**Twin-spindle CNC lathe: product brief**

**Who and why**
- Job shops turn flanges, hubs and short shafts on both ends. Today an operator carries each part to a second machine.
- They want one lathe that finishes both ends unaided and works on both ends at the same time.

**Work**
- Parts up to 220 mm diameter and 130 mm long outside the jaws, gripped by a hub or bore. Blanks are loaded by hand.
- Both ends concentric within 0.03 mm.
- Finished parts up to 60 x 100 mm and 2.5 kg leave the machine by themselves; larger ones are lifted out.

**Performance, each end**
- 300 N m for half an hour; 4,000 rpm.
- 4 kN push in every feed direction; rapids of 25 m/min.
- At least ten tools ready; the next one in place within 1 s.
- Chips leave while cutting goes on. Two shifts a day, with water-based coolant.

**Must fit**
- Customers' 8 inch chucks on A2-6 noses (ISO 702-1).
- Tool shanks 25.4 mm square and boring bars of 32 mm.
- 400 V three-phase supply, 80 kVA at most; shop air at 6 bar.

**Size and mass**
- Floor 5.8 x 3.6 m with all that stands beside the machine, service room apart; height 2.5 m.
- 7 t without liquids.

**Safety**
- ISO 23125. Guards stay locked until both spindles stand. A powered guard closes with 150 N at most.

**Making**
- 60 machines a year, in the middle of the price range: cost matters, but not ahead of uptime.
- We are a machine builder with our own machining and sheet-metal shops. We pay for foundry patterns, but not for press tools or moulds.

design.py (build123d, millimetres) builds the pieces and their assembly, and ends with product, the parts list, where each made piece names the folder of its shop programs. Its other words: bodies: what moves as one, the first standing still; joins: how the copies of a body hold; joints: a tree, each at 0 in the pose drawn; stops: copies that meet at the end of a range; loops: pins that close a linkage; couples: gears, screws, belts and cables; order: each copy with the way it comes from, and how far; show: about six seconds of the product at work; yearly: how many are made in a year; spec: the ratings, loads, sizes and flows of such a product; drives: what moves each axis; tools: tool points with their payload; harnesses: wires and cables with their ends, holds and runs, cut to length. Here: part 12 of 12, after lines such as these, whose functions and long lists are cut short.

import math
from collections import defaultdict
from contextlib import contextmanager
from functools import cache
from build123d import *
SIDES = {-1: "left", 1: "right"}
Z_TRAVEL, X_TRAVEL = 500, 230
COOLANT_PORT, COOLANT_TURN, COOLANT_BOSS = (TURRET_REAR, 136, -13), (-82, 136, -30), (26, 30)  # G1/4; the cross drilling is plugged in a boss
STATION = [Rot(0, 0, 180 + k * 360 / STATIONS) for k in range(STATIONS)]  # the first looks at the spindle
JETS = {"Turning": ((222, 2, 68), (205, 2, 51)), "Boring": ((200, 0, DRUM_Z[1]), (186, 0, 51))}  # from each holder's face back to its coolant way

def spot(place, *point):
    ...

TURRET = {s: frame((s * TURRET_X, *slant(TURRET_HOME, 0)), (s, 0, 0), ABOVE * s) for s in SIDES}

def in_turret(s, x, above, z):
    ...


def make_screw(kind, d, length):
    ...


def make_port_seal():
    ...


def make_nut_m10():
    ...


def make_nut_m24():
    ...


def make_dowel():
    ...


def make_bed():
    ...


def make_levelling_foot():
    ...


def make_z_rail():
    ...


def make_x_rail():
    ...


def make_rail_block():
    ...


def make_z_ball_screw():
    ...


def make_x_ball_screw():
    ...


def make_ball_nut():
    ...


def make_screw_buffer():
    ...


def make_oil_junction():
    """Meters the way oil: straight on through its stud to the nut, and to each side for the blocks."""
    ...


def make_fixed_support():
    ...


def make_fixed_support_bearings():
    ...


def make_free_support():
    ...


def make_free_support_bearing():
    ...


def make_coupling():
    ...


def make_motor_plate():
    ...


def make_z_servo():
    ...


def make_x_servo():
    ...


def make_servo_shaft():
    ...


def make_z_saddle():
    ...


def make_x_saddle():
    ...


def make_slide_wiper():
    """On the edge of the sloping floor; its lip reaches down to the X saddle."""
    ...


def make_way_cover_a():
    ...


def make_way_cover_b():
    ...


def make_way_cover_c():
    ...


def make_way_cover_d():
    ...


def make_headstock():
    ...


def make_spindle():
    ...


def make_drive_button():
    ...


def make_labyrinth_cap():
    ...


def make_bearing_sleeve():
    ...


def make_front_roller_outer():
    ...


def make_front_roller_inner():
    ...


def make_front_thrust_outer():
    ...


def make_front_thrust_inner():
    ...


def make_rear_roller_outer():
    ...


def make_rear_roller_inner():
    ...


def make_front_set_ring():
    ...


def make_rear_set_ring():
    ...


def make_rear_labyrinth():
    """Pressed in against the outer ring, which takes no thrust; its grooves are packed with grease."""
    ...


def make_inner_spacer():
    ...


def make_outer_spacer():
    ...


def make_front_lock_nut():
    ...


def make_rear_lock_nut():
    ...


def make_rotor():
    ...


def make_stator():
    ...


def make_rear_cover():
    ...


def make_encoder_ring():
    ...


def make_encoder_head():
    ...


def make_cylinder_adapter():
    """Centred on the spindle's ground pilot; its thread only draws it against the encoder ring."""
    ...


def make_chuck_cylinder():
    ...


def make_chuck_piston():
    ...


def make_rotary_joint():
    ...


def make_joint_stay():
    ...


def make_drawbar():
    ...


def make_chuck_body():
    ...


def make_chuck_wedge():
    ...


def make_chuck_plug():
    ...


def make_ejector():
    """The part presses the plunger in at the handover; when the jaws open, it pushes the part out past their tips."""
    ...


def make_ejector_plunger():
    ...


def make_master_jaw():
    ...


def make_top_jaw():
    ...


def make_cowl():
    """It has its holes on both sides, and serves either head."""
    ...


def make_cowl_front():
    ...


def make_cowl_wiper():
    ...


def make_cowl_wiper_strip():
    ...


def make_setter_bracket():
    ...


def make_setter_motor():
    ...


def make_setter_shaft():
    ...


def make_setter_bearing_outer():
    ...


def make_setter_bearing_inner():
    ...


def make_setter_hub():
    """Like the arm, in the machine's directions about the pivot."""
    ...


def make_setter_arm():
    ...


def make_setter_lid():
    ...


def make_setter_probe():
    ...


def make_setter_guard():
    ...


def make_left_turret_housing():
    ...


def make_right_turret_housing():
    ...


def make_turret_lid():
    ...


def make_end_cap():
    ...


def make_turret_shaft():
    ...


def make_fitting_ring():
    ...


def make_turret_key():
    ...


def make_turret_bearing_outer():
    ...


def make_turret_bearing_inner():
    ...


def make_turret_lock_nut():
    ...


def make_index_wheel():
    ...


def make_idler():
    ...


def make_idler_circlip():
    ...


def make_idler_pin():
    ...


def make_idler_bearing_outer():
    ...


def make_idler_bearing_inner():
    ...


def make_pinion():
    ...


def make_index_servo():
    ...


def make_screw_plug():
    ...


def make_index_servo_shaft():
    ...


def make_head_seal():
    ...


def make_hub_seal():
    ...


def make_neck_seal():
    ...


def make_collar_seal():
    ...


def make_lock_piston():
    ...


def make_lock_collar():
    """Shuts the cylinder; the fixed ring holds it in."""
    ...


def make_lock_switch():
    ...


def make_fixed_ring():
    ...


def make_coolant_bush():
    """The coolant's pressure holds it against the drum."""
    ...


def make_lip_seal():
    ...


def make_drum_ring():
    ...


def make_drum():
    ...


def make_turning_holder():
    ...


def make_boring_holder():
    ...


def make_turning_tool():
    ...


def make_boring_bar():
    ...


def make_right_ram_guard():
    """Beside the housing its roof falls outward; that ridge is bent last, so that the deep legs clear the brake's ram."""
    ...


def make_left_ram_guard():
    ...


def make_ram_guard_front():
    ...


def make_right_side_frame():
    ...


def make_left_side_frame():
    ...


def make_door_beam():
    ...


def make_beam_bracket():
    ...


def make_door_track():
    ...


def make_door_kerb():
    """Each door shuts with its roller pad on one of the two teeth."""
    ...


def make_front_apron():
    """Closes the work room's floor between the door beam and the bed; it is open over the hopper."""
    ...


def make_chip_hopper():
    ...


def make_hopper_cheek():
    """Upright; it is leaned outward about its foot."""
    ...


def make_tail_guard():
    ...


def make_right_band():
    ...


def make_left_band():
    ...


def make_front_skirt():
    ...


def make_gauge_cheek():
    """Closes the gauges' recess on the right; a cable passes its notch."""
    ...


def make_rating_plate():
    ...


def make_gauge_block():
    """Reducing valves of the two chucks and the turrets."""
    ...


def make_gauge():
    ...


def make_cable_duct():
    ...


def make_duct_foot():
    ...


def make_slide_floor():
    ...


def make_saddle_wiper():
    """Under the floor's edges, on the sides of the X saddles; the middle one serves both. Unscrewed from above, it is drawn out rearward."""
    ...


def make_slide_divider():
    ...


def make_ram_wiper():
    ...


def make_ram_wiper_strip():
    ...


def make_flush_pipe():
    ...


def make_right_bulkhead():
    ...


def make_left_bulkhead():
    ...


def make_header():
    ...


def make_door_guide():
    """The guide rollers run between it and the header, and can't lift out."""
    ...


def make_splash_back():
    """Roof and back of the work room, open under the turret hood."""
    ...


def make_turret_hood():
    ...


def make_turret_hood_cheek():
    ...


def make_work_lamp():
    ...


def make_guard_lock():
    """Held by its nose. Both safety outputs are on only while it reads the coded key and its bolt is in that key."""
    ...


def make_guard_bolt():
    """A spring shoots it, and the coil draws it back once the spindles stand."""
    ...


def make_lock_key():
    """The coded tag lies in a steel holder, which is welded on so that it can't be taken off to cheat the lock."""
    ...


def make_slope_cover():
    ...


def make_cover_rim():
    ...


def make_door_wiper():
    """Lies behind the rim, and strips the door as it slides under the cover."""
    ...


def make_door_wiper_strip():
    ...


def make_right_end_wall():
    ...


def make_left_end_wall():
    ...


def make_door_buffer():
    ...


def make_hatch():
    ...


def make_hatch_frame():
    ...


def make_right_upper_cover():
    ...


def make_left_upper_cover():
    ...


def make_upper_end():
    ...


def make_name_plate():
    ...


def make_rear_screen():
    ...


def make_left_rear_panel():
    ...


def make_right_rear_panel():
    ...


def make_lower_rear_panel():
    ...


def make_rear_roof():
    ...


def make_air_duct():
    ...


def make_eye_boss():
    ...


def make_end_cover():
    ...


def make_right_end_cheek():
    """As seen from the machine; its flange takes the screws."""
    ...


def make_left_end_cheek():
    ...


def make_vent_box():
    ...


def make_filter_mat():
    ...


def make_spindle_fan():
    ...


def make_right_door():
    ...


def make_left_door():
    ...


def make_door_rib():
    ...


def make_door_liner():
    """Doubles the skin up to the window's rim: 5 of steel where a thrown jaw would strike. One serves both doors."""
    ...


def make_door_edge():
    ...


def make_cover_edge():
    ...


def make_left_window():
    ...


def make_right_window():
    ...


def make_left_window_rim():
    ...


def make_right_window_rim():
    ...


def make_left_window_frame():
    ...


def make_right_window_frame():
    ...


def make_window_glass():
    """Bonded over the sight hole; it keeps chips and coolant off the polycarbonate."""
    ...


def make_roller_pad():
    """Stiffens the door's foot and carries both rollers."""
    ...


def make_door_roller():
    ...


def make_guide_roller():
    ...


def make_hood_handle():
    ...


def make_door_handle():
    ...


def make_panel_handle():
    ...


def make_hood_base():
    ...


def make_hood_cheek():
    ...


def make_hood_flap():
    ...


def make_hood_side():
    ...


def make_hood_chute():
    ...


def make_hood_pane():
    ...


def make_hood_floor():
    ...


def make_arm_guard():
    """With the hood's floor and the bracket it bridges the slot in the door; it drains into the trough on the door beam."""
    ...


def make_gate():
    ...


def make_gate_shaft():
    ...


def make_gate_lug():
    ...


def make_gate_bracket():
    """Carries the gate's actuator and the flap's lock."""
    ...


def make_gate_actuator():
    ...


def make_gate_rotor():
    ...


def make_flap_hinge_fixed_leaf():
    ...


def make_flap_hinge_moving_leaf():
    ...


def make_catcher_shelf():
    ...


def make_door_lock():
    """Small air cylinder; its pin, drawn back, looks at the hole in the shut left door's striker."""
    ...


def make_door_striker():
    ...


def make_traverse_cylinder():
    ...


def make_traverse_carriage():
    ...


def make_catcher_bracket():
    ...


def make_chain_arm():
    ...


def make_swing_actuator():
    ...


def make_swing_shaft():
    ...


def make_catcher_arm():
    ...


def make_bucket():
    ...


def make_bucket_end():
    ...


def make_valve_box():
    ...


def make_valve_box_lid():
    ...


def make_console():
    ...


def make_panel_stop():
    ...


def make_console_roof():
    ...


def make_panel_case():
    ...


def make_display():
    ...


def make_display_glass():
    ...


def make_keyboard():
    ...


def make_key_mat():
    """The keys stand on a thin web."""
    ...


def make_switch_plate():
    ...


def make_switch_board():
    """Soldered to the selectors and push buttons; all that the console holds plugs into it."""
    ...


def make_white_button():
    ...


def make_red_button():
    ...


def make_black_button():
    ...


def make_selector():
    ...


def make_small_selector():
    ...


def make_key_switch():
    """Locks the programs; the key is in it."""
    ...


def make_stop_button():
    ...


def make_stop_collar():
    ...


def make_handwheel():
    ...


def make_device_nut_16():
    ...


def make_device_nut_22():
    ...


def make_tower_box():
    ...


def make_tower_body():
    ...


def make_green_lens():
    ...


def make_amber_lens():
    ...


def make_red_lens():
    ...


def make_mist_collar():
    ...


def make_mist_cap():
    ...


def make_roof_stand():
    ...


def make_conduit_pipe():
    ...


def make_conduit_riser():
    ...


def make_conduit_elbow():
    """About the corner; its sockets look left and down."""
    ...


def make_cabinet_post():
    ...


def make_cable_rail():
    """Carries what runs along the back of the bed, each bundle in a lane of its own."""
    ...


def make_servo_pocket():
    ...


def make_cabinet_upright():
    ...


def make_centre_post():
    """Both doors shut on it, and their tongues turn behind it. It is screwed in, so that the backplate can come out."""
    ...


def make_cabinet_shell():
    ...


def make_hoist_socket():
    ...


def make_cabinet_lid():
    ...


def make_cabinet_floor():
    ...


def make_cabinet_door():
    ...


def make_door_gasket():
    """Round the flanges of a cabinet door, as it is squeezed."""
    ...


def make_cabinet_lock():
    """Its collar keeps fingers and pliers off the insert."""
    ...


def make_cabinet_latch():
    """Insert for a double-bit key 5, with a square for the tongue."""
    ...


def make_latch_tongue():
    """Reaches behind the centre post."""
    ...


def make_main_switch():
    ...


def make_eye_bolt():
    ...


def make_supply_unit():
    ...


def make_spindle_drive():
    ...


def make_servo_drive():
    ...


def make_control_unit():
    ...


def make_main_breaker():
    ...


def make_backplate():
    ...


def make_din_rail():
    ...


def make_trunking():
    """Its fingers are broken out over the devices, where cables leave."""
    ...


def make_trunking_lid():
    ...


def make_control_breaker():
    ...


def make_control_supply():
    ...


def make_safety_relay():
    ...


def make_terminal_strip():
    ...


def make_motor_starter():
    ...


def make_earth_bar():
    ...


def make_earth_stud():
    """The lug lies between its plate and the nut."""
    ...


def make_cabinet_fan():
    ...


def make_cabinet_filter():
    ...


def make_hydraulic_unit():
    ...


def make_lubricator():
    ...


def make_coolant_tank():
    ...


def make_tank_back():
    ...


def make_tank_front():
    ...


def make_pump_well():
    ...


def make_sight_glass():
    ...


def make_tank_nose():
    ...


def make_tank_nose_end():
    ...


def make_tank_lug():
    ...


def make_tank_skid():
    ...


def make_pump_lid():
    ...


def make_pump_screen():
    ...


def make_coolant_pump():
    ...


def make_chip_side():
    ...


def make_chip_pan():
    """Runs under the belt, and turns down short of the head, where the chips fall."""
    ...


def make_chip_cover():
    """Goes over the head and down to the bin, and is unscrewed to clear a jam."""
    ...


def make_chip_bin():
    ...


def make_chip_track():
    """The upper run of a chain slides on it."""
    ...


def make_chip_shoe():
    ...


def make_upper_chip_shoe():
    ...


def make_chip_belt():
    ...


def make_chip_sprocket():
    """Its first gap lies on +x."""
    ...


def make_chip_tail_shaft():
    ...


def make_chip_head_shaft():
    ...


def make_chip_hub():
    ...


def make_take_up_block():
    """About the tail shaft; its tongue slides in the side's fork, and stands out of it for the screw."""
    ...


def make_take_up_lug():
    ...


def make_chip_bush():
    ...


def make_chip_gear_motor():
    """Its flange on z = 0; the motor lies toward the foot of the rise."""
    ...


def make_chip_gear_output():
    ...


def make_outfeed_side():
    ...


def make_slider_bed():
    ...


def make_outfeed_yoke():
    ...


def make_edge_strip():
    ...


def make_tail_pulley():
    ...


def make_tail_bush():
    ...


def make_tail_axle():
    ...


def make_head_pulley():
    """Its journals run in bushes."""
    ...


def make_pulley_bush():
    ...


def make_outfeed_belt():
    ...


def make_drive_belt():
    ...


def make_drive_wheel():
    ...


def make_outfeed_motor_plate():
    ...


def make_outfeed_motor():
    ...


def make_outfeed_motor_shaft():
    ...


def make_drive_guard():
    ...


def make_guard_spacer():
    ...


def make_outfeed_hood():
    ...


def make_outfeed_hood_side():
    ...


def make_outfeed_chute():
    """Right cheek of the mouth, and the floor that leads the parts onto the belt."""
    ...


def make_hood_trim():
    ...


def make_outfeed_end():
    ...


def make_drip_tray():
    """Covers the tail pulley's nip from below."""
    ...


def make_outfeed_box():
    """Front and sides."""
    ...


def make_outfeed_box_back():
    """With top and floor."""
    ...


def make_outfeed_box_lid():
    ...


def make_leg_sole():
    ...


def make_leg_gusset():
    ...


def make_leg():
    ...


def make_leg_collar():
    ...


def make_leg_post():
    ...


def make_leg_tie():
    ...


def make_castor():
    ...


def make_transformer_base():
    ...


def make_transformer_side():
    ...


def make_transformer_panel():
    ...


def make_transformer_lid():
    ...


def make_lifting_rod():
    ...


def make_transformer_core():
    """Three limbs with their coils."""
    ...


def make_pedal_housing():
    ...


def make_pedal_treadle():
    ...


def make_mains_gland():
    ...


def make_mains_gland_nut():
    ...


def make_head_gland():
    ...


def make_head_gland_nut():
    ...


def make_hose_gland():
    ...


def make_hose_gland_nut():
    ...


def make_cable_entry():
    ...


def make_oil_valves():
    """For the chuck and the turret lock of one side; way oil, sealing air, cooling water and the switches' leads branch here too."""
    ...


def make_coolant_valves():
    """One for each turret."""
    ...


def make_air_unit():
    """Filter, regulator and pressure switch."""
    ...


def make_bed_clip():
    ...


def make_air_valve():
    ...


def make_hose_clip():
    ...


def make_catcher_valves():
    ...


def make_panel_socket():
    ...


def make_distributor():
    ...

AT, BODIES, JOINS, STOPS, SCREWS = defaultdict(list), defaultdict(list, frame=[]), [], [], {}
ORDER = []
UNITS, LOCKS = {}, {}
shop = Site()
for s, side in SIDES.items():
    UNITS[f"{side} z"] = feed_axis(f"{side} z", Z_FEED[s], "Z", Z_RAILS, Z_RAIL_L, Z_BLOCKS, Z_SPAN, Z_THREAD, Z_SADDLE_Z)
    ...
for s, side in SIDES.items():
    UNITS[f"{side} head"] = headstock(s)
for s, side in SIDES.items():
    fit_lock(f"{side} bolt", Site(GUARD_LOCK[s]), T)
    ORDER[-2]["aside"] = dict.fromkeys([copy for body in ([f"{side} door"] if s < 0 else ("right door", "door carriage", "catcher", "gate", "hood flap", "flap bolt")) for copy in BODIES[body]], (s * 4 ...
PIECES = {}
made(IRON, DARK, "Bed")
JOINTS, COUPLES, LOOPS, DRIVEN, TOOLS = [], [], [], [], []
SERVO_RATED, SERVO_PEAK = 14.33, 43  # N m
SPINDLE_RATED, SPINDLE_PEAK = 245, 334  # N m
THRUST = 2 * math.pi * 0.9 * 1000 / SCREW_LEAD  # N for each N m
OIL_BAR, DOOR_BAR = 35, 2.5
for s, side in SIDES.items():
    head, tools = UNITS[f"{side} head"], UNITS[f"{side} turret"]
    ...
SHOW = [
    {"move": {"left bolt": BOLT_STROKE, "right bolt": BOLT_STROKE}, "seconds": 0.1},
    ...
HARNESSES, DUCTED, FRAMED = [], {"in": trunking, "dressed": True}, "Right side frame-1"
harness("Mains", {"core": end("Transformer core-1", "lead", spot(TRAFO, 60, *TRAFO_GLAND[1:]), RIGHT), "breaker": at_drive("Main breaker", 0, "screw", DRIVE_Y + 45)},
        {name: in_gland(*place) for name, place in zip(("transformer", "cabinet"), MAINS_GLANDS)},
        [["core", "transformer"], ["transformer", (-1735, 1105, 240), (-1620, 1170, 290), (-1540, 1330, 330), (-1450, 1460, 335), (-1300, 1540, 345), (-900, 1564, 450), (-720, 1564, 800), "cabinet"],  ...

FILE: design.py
product = {
    "name": "Twin-spindle, twin-turret CNC lathe",
    "yearly": 60,
    "pieces": PIECES,
    "bodies": dict(BODIES),
    "joins": JOINS,
    "joints": JOINTS,
    "stops": STOPS,
    "couples": COUPLES,
    "loops": LOOPS,
    "drives": DRIVEN,
    "tools": TOOLS,
    "harnesses": HARNESSES,
    "order": ORDER,
    "show": SHOW,
    "spec": {
        "size": [5160, 3172, 2204],  # with transformer, outfeed and signal tower
        "grams": 5990000,
        "volts": 400,
        "watts": 52000,
        "mates": [[UNITS[f"{side} head"]["spindle"], "A2-6 nose"] for side in SIDES.values()] + [["Top jaw-1", "jaw 8 in"]],
        # the ways are rated at 3 bar; the pump gives about 0.5 bar and 5 L/min to each jet
        "flows": [{"of": "coolant", "bar": 3, "in": in_turret(s, COOLANT_PORT[0] - 5, *COOLANT_PORT[1:]), "out": spot(TURRET[s] * STATION[0], *(Vector(JETS["Turning"][0]) * 0.9 + Vector(JETS["Turning"][1]) * 0.1)), "bore": 3} for s in SIDES],
        "loads": [load for side in SIDES.values() for load in ({"joint": f"{side} spindle", "newton_metres": SPINDLE_PEAK}, {"in": UNITS[f"{side} turret"]["lock"][0], "bar": OIL_BAR})],
        "work": [{"drive": f"{side} {axis}", "by": "motor", "out": f"{side} {axis}", "travel": travel, "newtons": 5000, "rated": round(SERVO_RATED * THRUST)} for side in SIDES.values() for axis, travel in (("z", Z_TRAVEL), ("x", X_TRAVEL))],
    },
}


def copies(name, piece):
    return [place * piece for place in AT[name]]


if __name__ == "__main__":
    assembly = Compound(children=[
        *copies("Bed", make_bed()),  # Bed
        *copies("Levelling foot", make_levelling_foot()),  # Levelling foot
        *copies("Nut M24", make_nut_m24()),  # Nut M24
        *copies("Z rail", make_z_rail()),  # Z rail
        *copies("Rail block", make_rail_block()),  # Rail block
        *copies("Z ball screw", make_z_ball_screw()),  # Z ball screw
        *copies("Ball nut", make_ball_nut()),  # Ball nut
        *copies("Screw buffer", make_screw_buffer()),  # Screw buffer
        *copies("Fixed support", make_fixed_support()),  # Fixed support
        *copies("Fixed support bearings", make_fixed_support_bearings()),  # Fixed support bearings
        *copies("Free support", make_free_support()),  # Free support
        *copies("Free support bearing", make_free_support_bearing()),  # Free support bearing
        *copies("Coupling", make_coupling()),  # Coupling
        *copies("Motor plate", make_motor_plate()),  # Motor plate
        *copies("Z servo", make_z_servo()),  # Z servo
        *copies("Servo shaft", make_servo_shaft()),  # Servo shaft
        *copies("Z saddle", make_z_saddle()),  # Z saddle
        *copies("Oil junction", make_oil_junction()),  # Oil junction
        *copies("X rail", make_x_rail()),  # X rail
        *copies("X ball screw", make_x_ball_screw()),  # X ball screw
        *copies("X servo", make_x_servo()),  # X servo
        *copies("X saddle", make_x_saddle()),  # X saddle
        *copies("Way cover a", make_way_cover_a()),  # Way cover a
        *copies("Way cover b", make_way_cover_b()),  # Way cover b
        *copies("Way cover c", make_way_cover_c()),  # Way cover c
        *copies("Way cover d", make_way_cover_d()),  # Way cover d
        *copies("Slide floor", make_slide_floor()),  # Slide floor
        *copies("Slide wiper", make_slide_wiper()),  # Slide wiper
        *copies("Saddle wiper", make_saddle_wiper()),  # Saddle wiper
        *copies("Ram wiper", make_ram_wiper()),  # Ram wiper
        *copies("Ram wiper strip", make_ram_wiper_strip()),  # Ram wiper strip
        *copies("Slope cover", make_slope_cover()),  # Slope cover
        *copies("Slide divider", make_slide_divider()),  # Slide divider
        *copies("Flush pipe", make_flush_pipe()),  # Flush pipe
        *copies("Left turret housing", make_left_turret_housing()),  # Left turret housing
        *copies("Dowel", make_dowel()),  # Dowel
        *copies("Lock piston", make_lock_piston()),  # Lock piston
        *copies("Head seal", make_head_seal()),  # Head seal
        *copies("Hub seal", make_hub_seal()),  # Hub seal
        *copies("Lock collar", make_lock_collar()),  # Lock collar
        *copies("Neck seal", make_neck_seal()),  # Neck seal
        *copies("Collar seal", make_collar_seal()),  # Collar seal
        *copies("Lock switch", make_lock_switch()),  # Lock switch
        *copies("Fixed ring", make_fixed_ring()),  # Fixed ring
        *copies("Port seal", make_port_seal()),  # Port seal
        *copies("Lip seal", make_lip_seal()),  # Lip seal
        *copies("Coolant bush", make_coolant_bush()),  # Coolant bush
        *copies("Turret bearing outer", make_turret_bearing_outer()),  # Turret bearing outer
        *copies("Turret bearing inner", make_turret_bearing_inner()),  # Turret bearing inner
        *copies("Fitting ring", make_fitting_ring()),  # Fitting ring
        *copies("Turret shaft", make_turret_shaft()),  # Turret shaft
        *copies("Turret key", make_turret_key()),  # Turret key
        *copies("Index wheel", make_index_wheel()),  # Index wheel
        *copies("Idler pin", make_idler_pin()),  # Idler pin
        *copies("Idler", make_idler()),  # Idler
        *copies("Idler bearing outer", make_idler_bearing_outer()),  # Idler bearing outer
        *copies("Idler bearing inner", make_idler_bearing_inner()),  # Idler bearing inner
        *copies("Idler circlip", make_idler_circlip()),  # Idler circlip
        *copies("Turret lid", make_turret_lid()),  # Turret lid
        *copies("Turret lock nut", make_turret_lock_nut()),  # Turret lock nut
        *copies("End cap", make_end_cap()),  # End cap
        *copies("Drum ring", make_drum_ring()),  # Drum ring
        *copies("Drum", make_drum()),  # Drum
        *copies("Turning holder", make_turning_holder()),  # Turning holder
        *copies("Turning tool", make_turning_tool()),  # Turning tool
        *copies("Boring holder", make_boring_holder()),  # Boring holder
        *copies("Boring bar", make_boring_bar()),  # Boring bar
        *copies("Index servo", make_index_servo()),  # Index servo
        *copies("Index servo shaft", make_index_servo_shaft()),  # Index servo shaft
        *copies("Pinion", make_pinion()),  # Pinion
        *copies("Left ram guard", make_left_ram_guard()),  # Left ram guard
        *copies("Ram guard front", make_ram_guard_front()),  # Ram guard front
        *copies("Right turret housing", make_right_turret_housing()),  # Right turret housing
        *copies("Right ram guard", make_right_ram_guard()),  # Right ram guard
        *copies("Headstock", make_headstock()),  # Headstock
        *copies("Stator", make_stator()),  # Stator
        *copies("Spindle", make_spindle()),  # Spindle
        *copies("Drive button", make_drive_button()),  # Drive button
        *copies("Labyrinth cap", make_labyrinth_cap()),  # Labyrinth cap
        *copies("Front set ring", make_front_set_ring()),  # Front set ring
        *copies("Front roller outer", make_front_roller_outer()),  # Front roller outer
        *copies("Front roller inner", make_front_roller_inner()),  # Front roller inner
        *copies("Inner spacer", make_inner_spacer()),  # Inner spacer
        *copies("Outer spacer", make_outer_spacer()),  # Outer spacer
        *copies("Front thrust outer", make_front_thrust_outer()),  # Front thrust outer
        *copies("Front thrust inner", make_front_thrust_inner()),  # Front thrust inner
        *copies("Front lock nut", make_front_lock_nut()),  # Front lock nut
        *copies("Bearing sleeve", make_bearing_sleeve()),  # Bearing sleeve
        *copies("Rotor", make_rotor()),  # Rotor
        *copies("Rear cover", make_rear_cover()),  # Rear cover
        *copies("Rear set ring", make_rear_set_ring()),  # Rear set ring
        *copies("Rear roller outer", make_rear_roller_outer()),  # Rear roller outer
        *copies("Rear roller inner", make_rear_roller_inner()),  # Rear roller inner
        *copies("Rear labyrinth", make_rear_labyrinth()),  # Rear labyrinth
        *copies("Rear lock nut", make_rear_lock_nut()),  # Rear lock nut
        *copies("Encoder ring", make_encoder_ring()),  # Encoder ring
        *copies("Encoder head", make_encoder_head()),  # Encoder head
        *copies("Cylinder adapter", make_cylinder_adapter()),  # Cylinder adapter
        *copies("Chuck cylinder", make_chuck_cylinder()),  # Chuck cylinder
        *copies("Chuck piston", make_chuck_piston()),  # Chuck piston
        *copies("Rotary joint", make_rotary_joint()),  # Rotary joint
        *copies("Drawbar", make_drawbar()),  # Drawbar
        *copies("Chuck body", make_chuck_body()),  # Chuck body
        *copies("Chuck wedge", make_chuck_wedge()),  # Chuck wedge
        *copies("Chuck plug", make_chuck_plug()),  # Chuck plug
        *copies("Ejector", make_ejector()),  # Ejector
        *copies("Ejector plunger", make_ejector_plunger()),  # Ejector plunger
        *copies("Master jaw", make_master_jaw()),  # Master jaw
        *copies("Top jaw", make_top_jaw()),  # Top jaw
        *copies("Joint stay", make_joint_stay()),  # Joint stay
        *copies("Cowl", make_cowl()),  # Cowl
        *copies("Cowl front", make_cowl_front()),  # Cowl front
        *copies("Head gland", make_head_gland()),  # Head gland
        *copies("Head gland nut", make_head_gland_nut()),  # Head gland nut
        *copies("Hose gland", make_hose_gland()),  # Hose gland
        *copies("Hose gland nut", make_hose_gland_nut()),  # Hose gland nut
        *copies("Setter bracket", make_setter_bracket()),  # Setter bracket
        *copies("Setter motor", make_setter_motor()),  # Setter motor
        *copies("Setter shaft", make_setter_shaft()),  # Setter shaft
        *copies("Setter bearing outer", make_setter_bearing_outer()),  # Setter bearing outer
        *copies("Setter bearing inner", make_setter_bearing_inner()),  # Setter bearing inner
        *copies("Setter hub", make_setter_hub()),  # Setter hub
        *copies("Setter arm", make_setter_arm()),  # Setter arm
        *copies("Setter probe", make_setter_probe()),  # Setter probe
        *copies("Setter lid", make_setter_lid()),  # Setter lid
        *copies("Setter guard", make_setter_guard()),  # Setter guard
        *copies("Hydraulic unit", make_hydraulic_unit()),  # Hydraulic unit
        *copies("Lubricator", make_lubricator()),  # Lubricator
        *copies("Gauge block", make_gauge_block()),  # Gauge block
        *copies("Coolant valves", make_coolant_valves()),  # Coolant valves
        *copies("Air unit", make_air_unit()),  # Air unit
        *copies("Distributor", make_distributor()),  # Distributor
        *copies("Oil valves", make_oil_valves()),  # Oil valves
        *copies("Bed clip", make_bed_clip()),  # Bed clip
        *copies("Gauge", make_gauge()),  # Gauge
        *copies("Cabinet post", make_cabinet_post()),  # Cabinet post
        *copies("Cable rail", make_cable_rail()),  # Cable rail
        *copies("Cabinet shell", make_cabinet_shell()),  # Cabinet shell
        *copies("Hoist socket", make_hoist_socket()),  # Hoist socket
        *copies("Cabinet lid", make_cabinet_lid()),  # Cabinet lid
        *copies("Cabinet floor", make_cabinet_floor()),  # Cabinet floor
        *copies("Mains gland", make_mains_gland()),  # Mains gland
        *copies("Mains gland nut", make_mains_gland_nut()),  # Mains gland nut
        *copies("Panel socket", make_panel_socket()),  # Panel socket
        *copies("Device nut 16", make_device_nut_16()),  # Device nut 16
        *copies("Cable entry", make_cable_entry()),  # Cable entry
        *copies("Main switch", make_main_switch()),  # Main switch
        *copies("Device nut 22", make_device_nut_22()),  # Device nut 22
        *copies("Cabinet fan", make_cabinet_fan()),  # Cabinet fan
        *copies("Cabinet filter", make_cabinet_filter()),  # Cabinet filter
        *copies("Backplate", make_backplate()),  # Backplate
        *copies("Cabinet upright", make_cabinet_upright()),  # Cabinet upright
        *copies("Servo pocket", make_servo_pocket()),  # Servo pocket
        *copies("Earth bar", make_earth_bar()),  # Earth bar
        *copies("Main breaker", make_main_breaker()),  # Main breaker
        *copies("Supply unit", make_supply_unit()),  # Supply unit
        *copies("Spindle drive", make_spindle_drive()),  # Spindle drive
        *copies("Servo drive", make_servo_drive()),  # Servo drive
        *copies("Control unit", make_control_unit()),  # Control unit
        *copies("Din rail", make_din_rail()),  # Din rail
        *copies("Trunking", make_trunking()),  # Trunking
        *copies("Trunking lid", make_trunking_lid()),  # Trunking lid
        *copies("Centre post", make_centre_post()),  # Centre post
        *copies("Control breaker", make_control_breaker()),  # Control breaker
        *copies("Control supply", make_control_supply()),  # Control supply
        *copies("Safety relay", make_safety_relay()),  # Safety relay
        *copies("Terminal strip", make_terminal_strip()),  # Terminal strip
        *copies("Motor starter", make_motor_starter()),  # Motor starter
        *copies("Earth stud", make_earth_stud()),  # Earth stud
        *copies("Door beam", make_door_beam()),  # Door beam
        *copies("Beam bracket", make_beam_bracket()),  # Beam bracket
        *copies("Door track", make_door_track()),  # Door track
        *copies("Door kerb", make_door_kerb()),  # Door kerb
        *copies("Front apron", make_front_apron()),  # Front apron
        *copies("Chip hopper", make_chip_hopper()),  # Chip hopper
        *copies("Hopper cheek", make_hopper_cheek()),  # Hopper cheek
        *copies("Tail guard", make_tail_guard()),  # Tail guard
        *copies("Left bulkhead", make_left_bulkhead()),  # Left bulkhead
        *copies("Cowl wiper", make_cowl_wiper()),  # Cowl wiper
        *copies("Cowl wiper strip", make_cowl_wiper_strip()),  # Cowl wiper strip
        *copies("Left side frame", make_left_side_frame()),  # Left side frame
        *copies("Right bulkhead", make_right_bulkhead()),  # Right bulkhead
        *copies("Right side frame", make_right_side_frame()),  # Right side frame
        *copies("Front skirt", make_front_skirt()),  # Front skirt
        *copies("Gauge cheek", make_gauge_cheek()),  # Gauge cheek
        *copies("Rating plate", make_rating_plate()),  # Rating plate
        *copies("Cable duct", make_cable_duct()),  # Cable duct
        *copies("Duct foot", make_duct_foot()),  # Duct foot
        *copies("Left band", make_left_band()),  # Left band
        *copies("Right band", make_right_band()),  # Right band
        *copies("Valve box", make_valve_box()),  # Valve box
        *copies("Catcher valves", make_catcher_valves()),  # Catcher valves
        *copies("Air valve", make_air_valve()),  # Air valve
        *copies("Catcher shelf", make_catcher_shelf()),  # Catcher shelf
        *copies("Valve box lid", make_valve_box_lid()),  # Valve box lid
        *copies("Traverse cylinder", make_traverse_cylinder()),  # Traverse cylinder
        *copies("Traverse carriage", make_traverse_carriage()),  # Traverse carriage
        *copies("Left door", make_left_door()),  # Left door
        *copies("Door rib", make_door_rib()),  # Door rib
        *copies("Roller pad", make_roller_pad()),  # Roller pad
        *copies("Door liner", make_door_liner()),  # Door liner
        *copies("Door striker", make_door_striker()),  # Door striker
        *copies("Door handle", make_door_handle()),  # Door handle
        *copies("Left window", make_left_window()),  # Left window
        *copies("Left window frame", make_left_window_frame()),  # Left window frame
        *copies("Door roller", make_door_roller()),  # Door roller
        *copies("Guide roller", make_guide_roller()),  # Guide roller
        *copies("Left window rim", make_left_window_rim()),  # Left window rim
        *copies("Right window rim", make_right_window_rim()),  # Right window rim
        *copies("Window glass", make_window_glass()),  # Window glass
        *copies("Right door", make_right_door()),  # Right door
        *copies("Hood base", make_hood_base()),  # Hood base
        *copies("Hood cheek", make_hood_cheek()),  # Hood cheek
        *copies("Catcher bracket", make_catcher_bracket()),  # Catcher bracket
        *copies("Arm guard", make_arm_guard()),  # Arm guard
        *copies("Hood floor", make_hood_floor()),  # Hood floor
        *copies("Gate lug", make_gate_lug()),  # Gate lug
        *copies("Gate bracket", make_gate_bracket()),  # Gate bracket
        *copies("Gate shaft", make_gate_shaft()),  # Gate shaft
        *copies("Gate", make_gate()),  # Gate
        *copies("Gate actuator", make_gate_actuator()),  # Gate actuator
        *copies("Gate rotor", make_gate_rotor()),  # Gate rotor
        *copies("Chain arm", make_chain_arm()),  # Chain arm
        *copies("Hose clip", make_hose_clip()),  # Hose clip
        *copies("Swing actuator", make_swing_actuator()),  # Swing actuator
        *copies("Swing shaft", make_swing_shaft()),  # Swing shaft
        *copies("Catcher arm", make_catcher_arm()),  # Catcher arm
        *copies("Bucket", make_bucket()),  # Bucket
        *copies("Bucket end", make_bucket_end()),  # Bucket end
        *copies("Hood flap", make_hood_flap()),  # Hood flap
        *copies("Hood side", make_hood_side()),  # Hood side
        *copies("Hood chute", make_hood_chute()),  # Hood chute
        *copies("Hood pane", make_hood_pane()),  # Hood pane
        *copies("Hood handle", make_hood_handle()),  # Hood handle
        *copies("Flap hinge fixed leaf", make_flap_hinge_fixed_leaf()),  # Flap hinge fixed leaf
        *copies("Flap hinge moving leaf", make_flap_hinge_moving_leaf()),  # Flap hinge moving leaf
        *copies("Right window", make_right_window()),  # Right window
        *copies("Right window frame", make_right_window_frame()),  # Right window frame
        *copies("Door lock", make_door_lock()),  # Door lock
        *copies("Header", make_header()),  # Header
        *copies("Door guide", make_door_guide()),  # Door guide
        *copies("Splash back", make_splash_back()),  # Splash back
        *copies("Turret hood cheek", make_turret_hood_cheek()),  # Turret hood cheek
        *copies("Turret hood", make_turret_hood()),  # Turret hood
        *copies("Work lamp", make_work_lamp()),  # Work lamp
        *copies("Guard lock", make_guard_lock()),  # Guard lock
        *copies("Guard bolt", make_guard_bolt()),  # Guard bolt
        *copies("Lock key", make_lock_key()),  # Lock key
        *copies("Door edge", make_door_edge()),  # Door edge
        *copies("Cover rim", make_cover_rim()),  # Cover rim
        *copies("Door wiper", make_door_wiper()),  # Door wiper
        *copies("Door wiper strip", make_door_wiper_strip()),  # Door wiper strip
        *copies("Hatch frame", make_hatch_frame()),  # Hatch frame
        *copies("Left end wall", make_left_end_wall()),  # Left end wall
        *copies("Door buffer", make_door_buffer()),  # Door buffer
        *copies("Hatch", make_hatch()),  # Hatch
        *copies("Left upper cover", make_left_upper_cover()),  # Left upper cover
        *copies("Upper end", make_upper_end()),  # Upper end
        *copies("Mist collar", make_mist_collar()),  # Mist collar
        *copies("Name plate", make_name_plate()),  # Name plate
        *copies("Rear screen", make_rear_screen()),  # Rear screen
        *copies("End cover", make_end_cover()),  # End cover
        *copies("Left end cheek", make_left_end_cheek()),  # Left end cheek
        *copies("Right end cheek", make_right_end_cheek()),  # Right end cheek
        *copies("Spindle fan", make_spindle_fan()),  # Spindle fan
        *copies("Vent box", make_vent_box()),  # Vent box
        *copies("Filter mat", make_filter_mat()),  # Filter mat
        *copies("Right end wall", make_right_end_wall()),  # Right end wall
        *copies("Cover edge", make_cover_edge()),  # Cover edge
        *copies("Right upper cover", make_right_upper_cover()),  # Right upper cover
        *copies("Console", make_console()),  # Console
        *copies("Panel stop", make_panel_stop()),  # Panel stop
        *copies("Panel case", make_panel_case()),  # Panel case
        *copies("Display", make_display()),  # Display
        *copies("Display glass", make_display_glass()),  # Display glass
        *copies("Keyboard", make_keyboard()),  # Keyboard
        *copies("Key mat", make_key_mat()),  # Key mat
        *copies("Switch plate", make_switch_plate()),  # Switch plate
        *copies("Panel handle", make_panel_handle()),  # Panel handle
        *copies("Selector", make_selector()),  # Selector
        *copies("Small selector", make_small_selector()),  # Small selector
        *copies("Key switch", make_key_switch()),  # Key switch
        *copies("White button", make_white_button()),  # White button
        *copies("Red button", make_red_button()),  # Red button
        *copies("Black button", make_black_button()),  # Black button
        *copies("Handwheel", make_handwheel()),  # Handwheel
        *copies("Stop collar", make_stop_collar()),  # Stop collar
        *copies("Stop button", make_stop_button()),  # Stop button
        *copies("Switch board", make_switch_board()),  # Switch board
        *copies("Rear roof", make_rear_roof()),  # Rear roof
        *copies("Air duct", make_air_duct()),  # Air duct
        *copies("Eye boss", make_eye_boss()),  # Eye boss
        *copies("Eye bolt", make_eye_bolt()),  # Eye bolt
        *copies("Left rear panel", make_left_rear_panel()),  # Left rear panel
        *copies("Right rear panel", make_right_rear_panel()),  # Right rear panel
        *copies("Cabinet door", make_cabinet_door()),  # Cabinet door
        *copies("Door gasket", make_door_gasket()),  # Door gasket
        *copies("Cabinet lock", make_cabinet_lock()),  # Cabinet lock
        *copies("Cabinet latch", make_cabinet_latch()),  # Cabinet latch
        *copies("Latch tongue", make_latch_tongue()),  # Latch tongue
        *copies("Lower rear panel", make_lower_rear_panel()),  # Lower rear panel
        *copies("Conduit elbow", make_conduit_elbow()),  # Conduit elbow
        *copies("Conduit pipe", make_conduit_pipe()),  # Conduit pipe
        *copies("Conduit riser", make_conduit_riser()),  # Conduit riser
        *copies("Console roof", make_console_roof()),  # Console roof
        *copies("Roof stand", make_roof_stand()),  # Roof stand
        *copies("Mist cap", make_mist_cap()),  # Mist cap
        *copies("Tower box", make_tower_box()),  # Tower box
        *copies("Tower body", make_tower_body()),  # Tower body
        *copies("Green lens", make_green_lens()),  # Green lens
        *copies("Amber lens", make_amber_lens()),  # Amber lens
        *copies("Red lens", make_red_lens()),  # Red lens
        *copies("Coolant tank", make_coolant_tank()),  # Coolant tank
        *copies("Tank front", make_tank_front()),  # Tank front
        *copies("Tank back", make_tank_back()),  # Tank back
        *copies("Pump well", make_pump_well()),  # Pump well
        *copies("Sight glass", make_sight_glass()),  # Sight glass
        *copies("Screw plug", make_screw_plug()),  # Screw plug
        *copies("Tank nose", make_tank_nose()),  # Tank nose
        *copies("Tank nose end", make_tank_nose_end()),  # Tank nose end
        *copies("Tank lug", make_tank_lug()),  # Tank lug
        *copies("Tank skid", make_tank_skid()),  # Tank skid
        *copies("Pump lid", make_pump_lid()),  # Pump lid
        *copies("Pump screen", make_pump_screen()),  # Pump screen
        *copies("Chip pan", make_chip_pan()),  # Chip pan
        *copies("Chip side", make_chip_side()),  # Chip side
        *copies("Chip shoe", make_chip_shoe()),  # Chip shoe
        *copies("Upper chip shoe", make_upper_chip_shoe()),  # Upper chip shoe
        *copies("Chip track", make_chip_track()),  # Chip track
        *copies("Take up lug", make_take_up_lug()),  # Take up lug
        *copies("Chip tail shaft", make_chip_tail_shaft()),  # Chip tail shaft
        *copies("Chip sprocket", make_chip_sprocket()),  # Chip sprocket
        *copies("Take up block", make_take_up_block()),  # Take up block
        *copies("Chip head shaft", make_chip_head_shaft()),  # Chip head shaft
        *copies("Chip hub", make_chip_hub()),  # Chip hub
        *copies("Chip bush", make_chip_bush()),  # Chip bush
        *copies("Chip belt", make_chip_belt()),  # Chip belt
        *copies("Chip cover", make_chip_cover()),  # Chip cover
        *copies("Chip gear motor", make_chip_gear_motor()),  # Chip gear motor
        *copies("Chip gear output", make_chip_gear_output()),  # Chip gear output
        *copies("Coolant pump", make_coolant_pump()),  # Coolant pump
        *copies("Chip bin", make_chip_bin()),  # Chip bin
        *copies("Slider bed", make_slider_bed()),  # Slider bed
        *copies("Outfeed side", make_outfeed_side()),  # Outfeed side
        *copies("Outfeed yoke", make_outfeed_yoke()),  # Outfeed yoke
        *copies("Outfeed box back", make_outfeed_box_back()),  # Outfeed box back
        *copies("Outfeed box", make_outfeed_box()),  # Outfeed box
        *copies("Leg sole", make_leg_sole()),  # Leg sole
        *copies("Leg", make_leg()),  # Leg
        *copies("Leg gusset", make_leg_gusset()),  # Leg gusset
        *copies("Leg collar", make_leg_collar()),  # Leg collar
        *copies("Leg post", make_leg_post()),  # Leg post
        *copies("Castor", make_castor()),  # Castor
        *copies("Nut M10", make_nut_m10()),  # Nut M10
        *copies("Leg tie", make_leg_tie()),  # Leg tie
        *copies("Tail pulley", make_tail_pulley()),  # Tail pulley
        *copies("Tail bush", make_tail_bush()),  # Tail bush
        *copies("Tail axle", make_tail_axle()),  # Tail axle
        *copies("Head pulley", make_head_pulley()),  # Head pulley
        *copies("Outfeed end", make_outfeed_end()),  # Outfeed end
        *copies("Drip tray", make_drip_tray()),  # Drip tray
        *copies("Outfeed hood", make_outfeed_hood()),  # Outfeed hood
        *copies("Outfeed hood side", make_outfeed_hood_side()),  # Outfeed hood side
        *copies("Outfeed chute", make_outfeed_chute()),  # Outfeed chute
        *copies("Hood trim", make_hood_trim()),  # Hood trim
        *copies("Pulley bush", make_pulley_bush()),  # Pulley bush
        *copies("Edge strip", make_edge_strip()),  # Edge strip
        *copies("Outfeed belt", make_outfeed_belt()),  # Outfeed belt
        *copies("Outfeed motor plate", make_outfeed_motor_plate()),  # Outfeed motor plate
        *copies("Outfeed motor", make_outfeed_motor()),  # Outfeed motor
        *copies("Outfeed motor shaft", make_outfeed_motor_shaft()),  # Outfeed motor shaft
        *copies("Drive wheel", make_drive_wheel()),  # Drive wheel
        *copies("Drive belt", make_drive_belt()),  # Drive belt
        *copies("Drive guard", make_drive_guard()),  # Drive guard
        *copies("Guard spacer", make_guard_spacer()),  # Guard spacer
        *copies("Outfeed box lid", make_outfeed_box_lid()),  # Outfeed box lid
        *copies("Transformer base", make_transformer_base()),  # Transformer base
        *copies("Lifting rod", make_lifting_rod()),  # Lifting rod

        *copies("Transformer side", make_transformer_side()),  # Transformer side
        *copies("Transformer core", make_transformer_core()),  # Transformer core
        *copies("Transformer panel", make_transformer_panel()),  # Transformer panel
        *copies("Transformer lid", make_transformer_lid()),  # Transformer lid
        *copies("Pedal housing", make_pedal_housing()),  # Pedal housing
        *copies("Pedal treadle", make_pedal_treadle()),  # Pedal treadle
        *copies("Button screw M5x10", make_screw("Button screw", 5, 10)),  # Button screw M5x10
        *copies("Screw M4x10", make_screw("Screw", 4, 10)),  # Screw M4x10
        *copies("Screw M5x20", make_screw("Screw", 5, 20)),  # Screw M5x20
        *copies("Screw M5x80", make_screw("Screw", 5, 80)),  # Screw M5x80
        *copies("Screw M6x16", make_screw("Screw", 6, 16)),  # Screw M6x16
        *copies("Screw M8x20", make_screw("Screw", 8, 20)),  # Screw M8x20
        *copies("Screw M8x30", make_screw("Screw", 8, 30)),  # Screw M8x30
        *copies("Screw M10x30", make_screw("Screw", 10, 30)),  # Screw M10x30
        *copies("Screw M10x90", make_screw("Screw", 10, 90)),  # Screw M10x90
        *copies("Screw M12x25", make_screw("Screw", 12, 25)),  # Screw M12x25
        *copies("Screw M12x90", make_screw("Screw", 12, 90)),  # Screw M12x90
        *copies("Screw M16x60", make_screw("Screw", 16, 60)),  # Screw M16x60
        *copies("Set screw M6x6", make_screw("Set screw", 6, 6)),  # Set screw M6x6
        *copies("Set screw M6x40", make_screw("Set screw", 6, 40)),  # Set screw M6x40
        *copies("Set screw M8x12", make_screw("Set screw", 8, 12)),  # Set screw M8x12
        *copies("Set screw M10x12", make_screw("Set screw", 10, 12)),  # Set screw M10x12
    ])
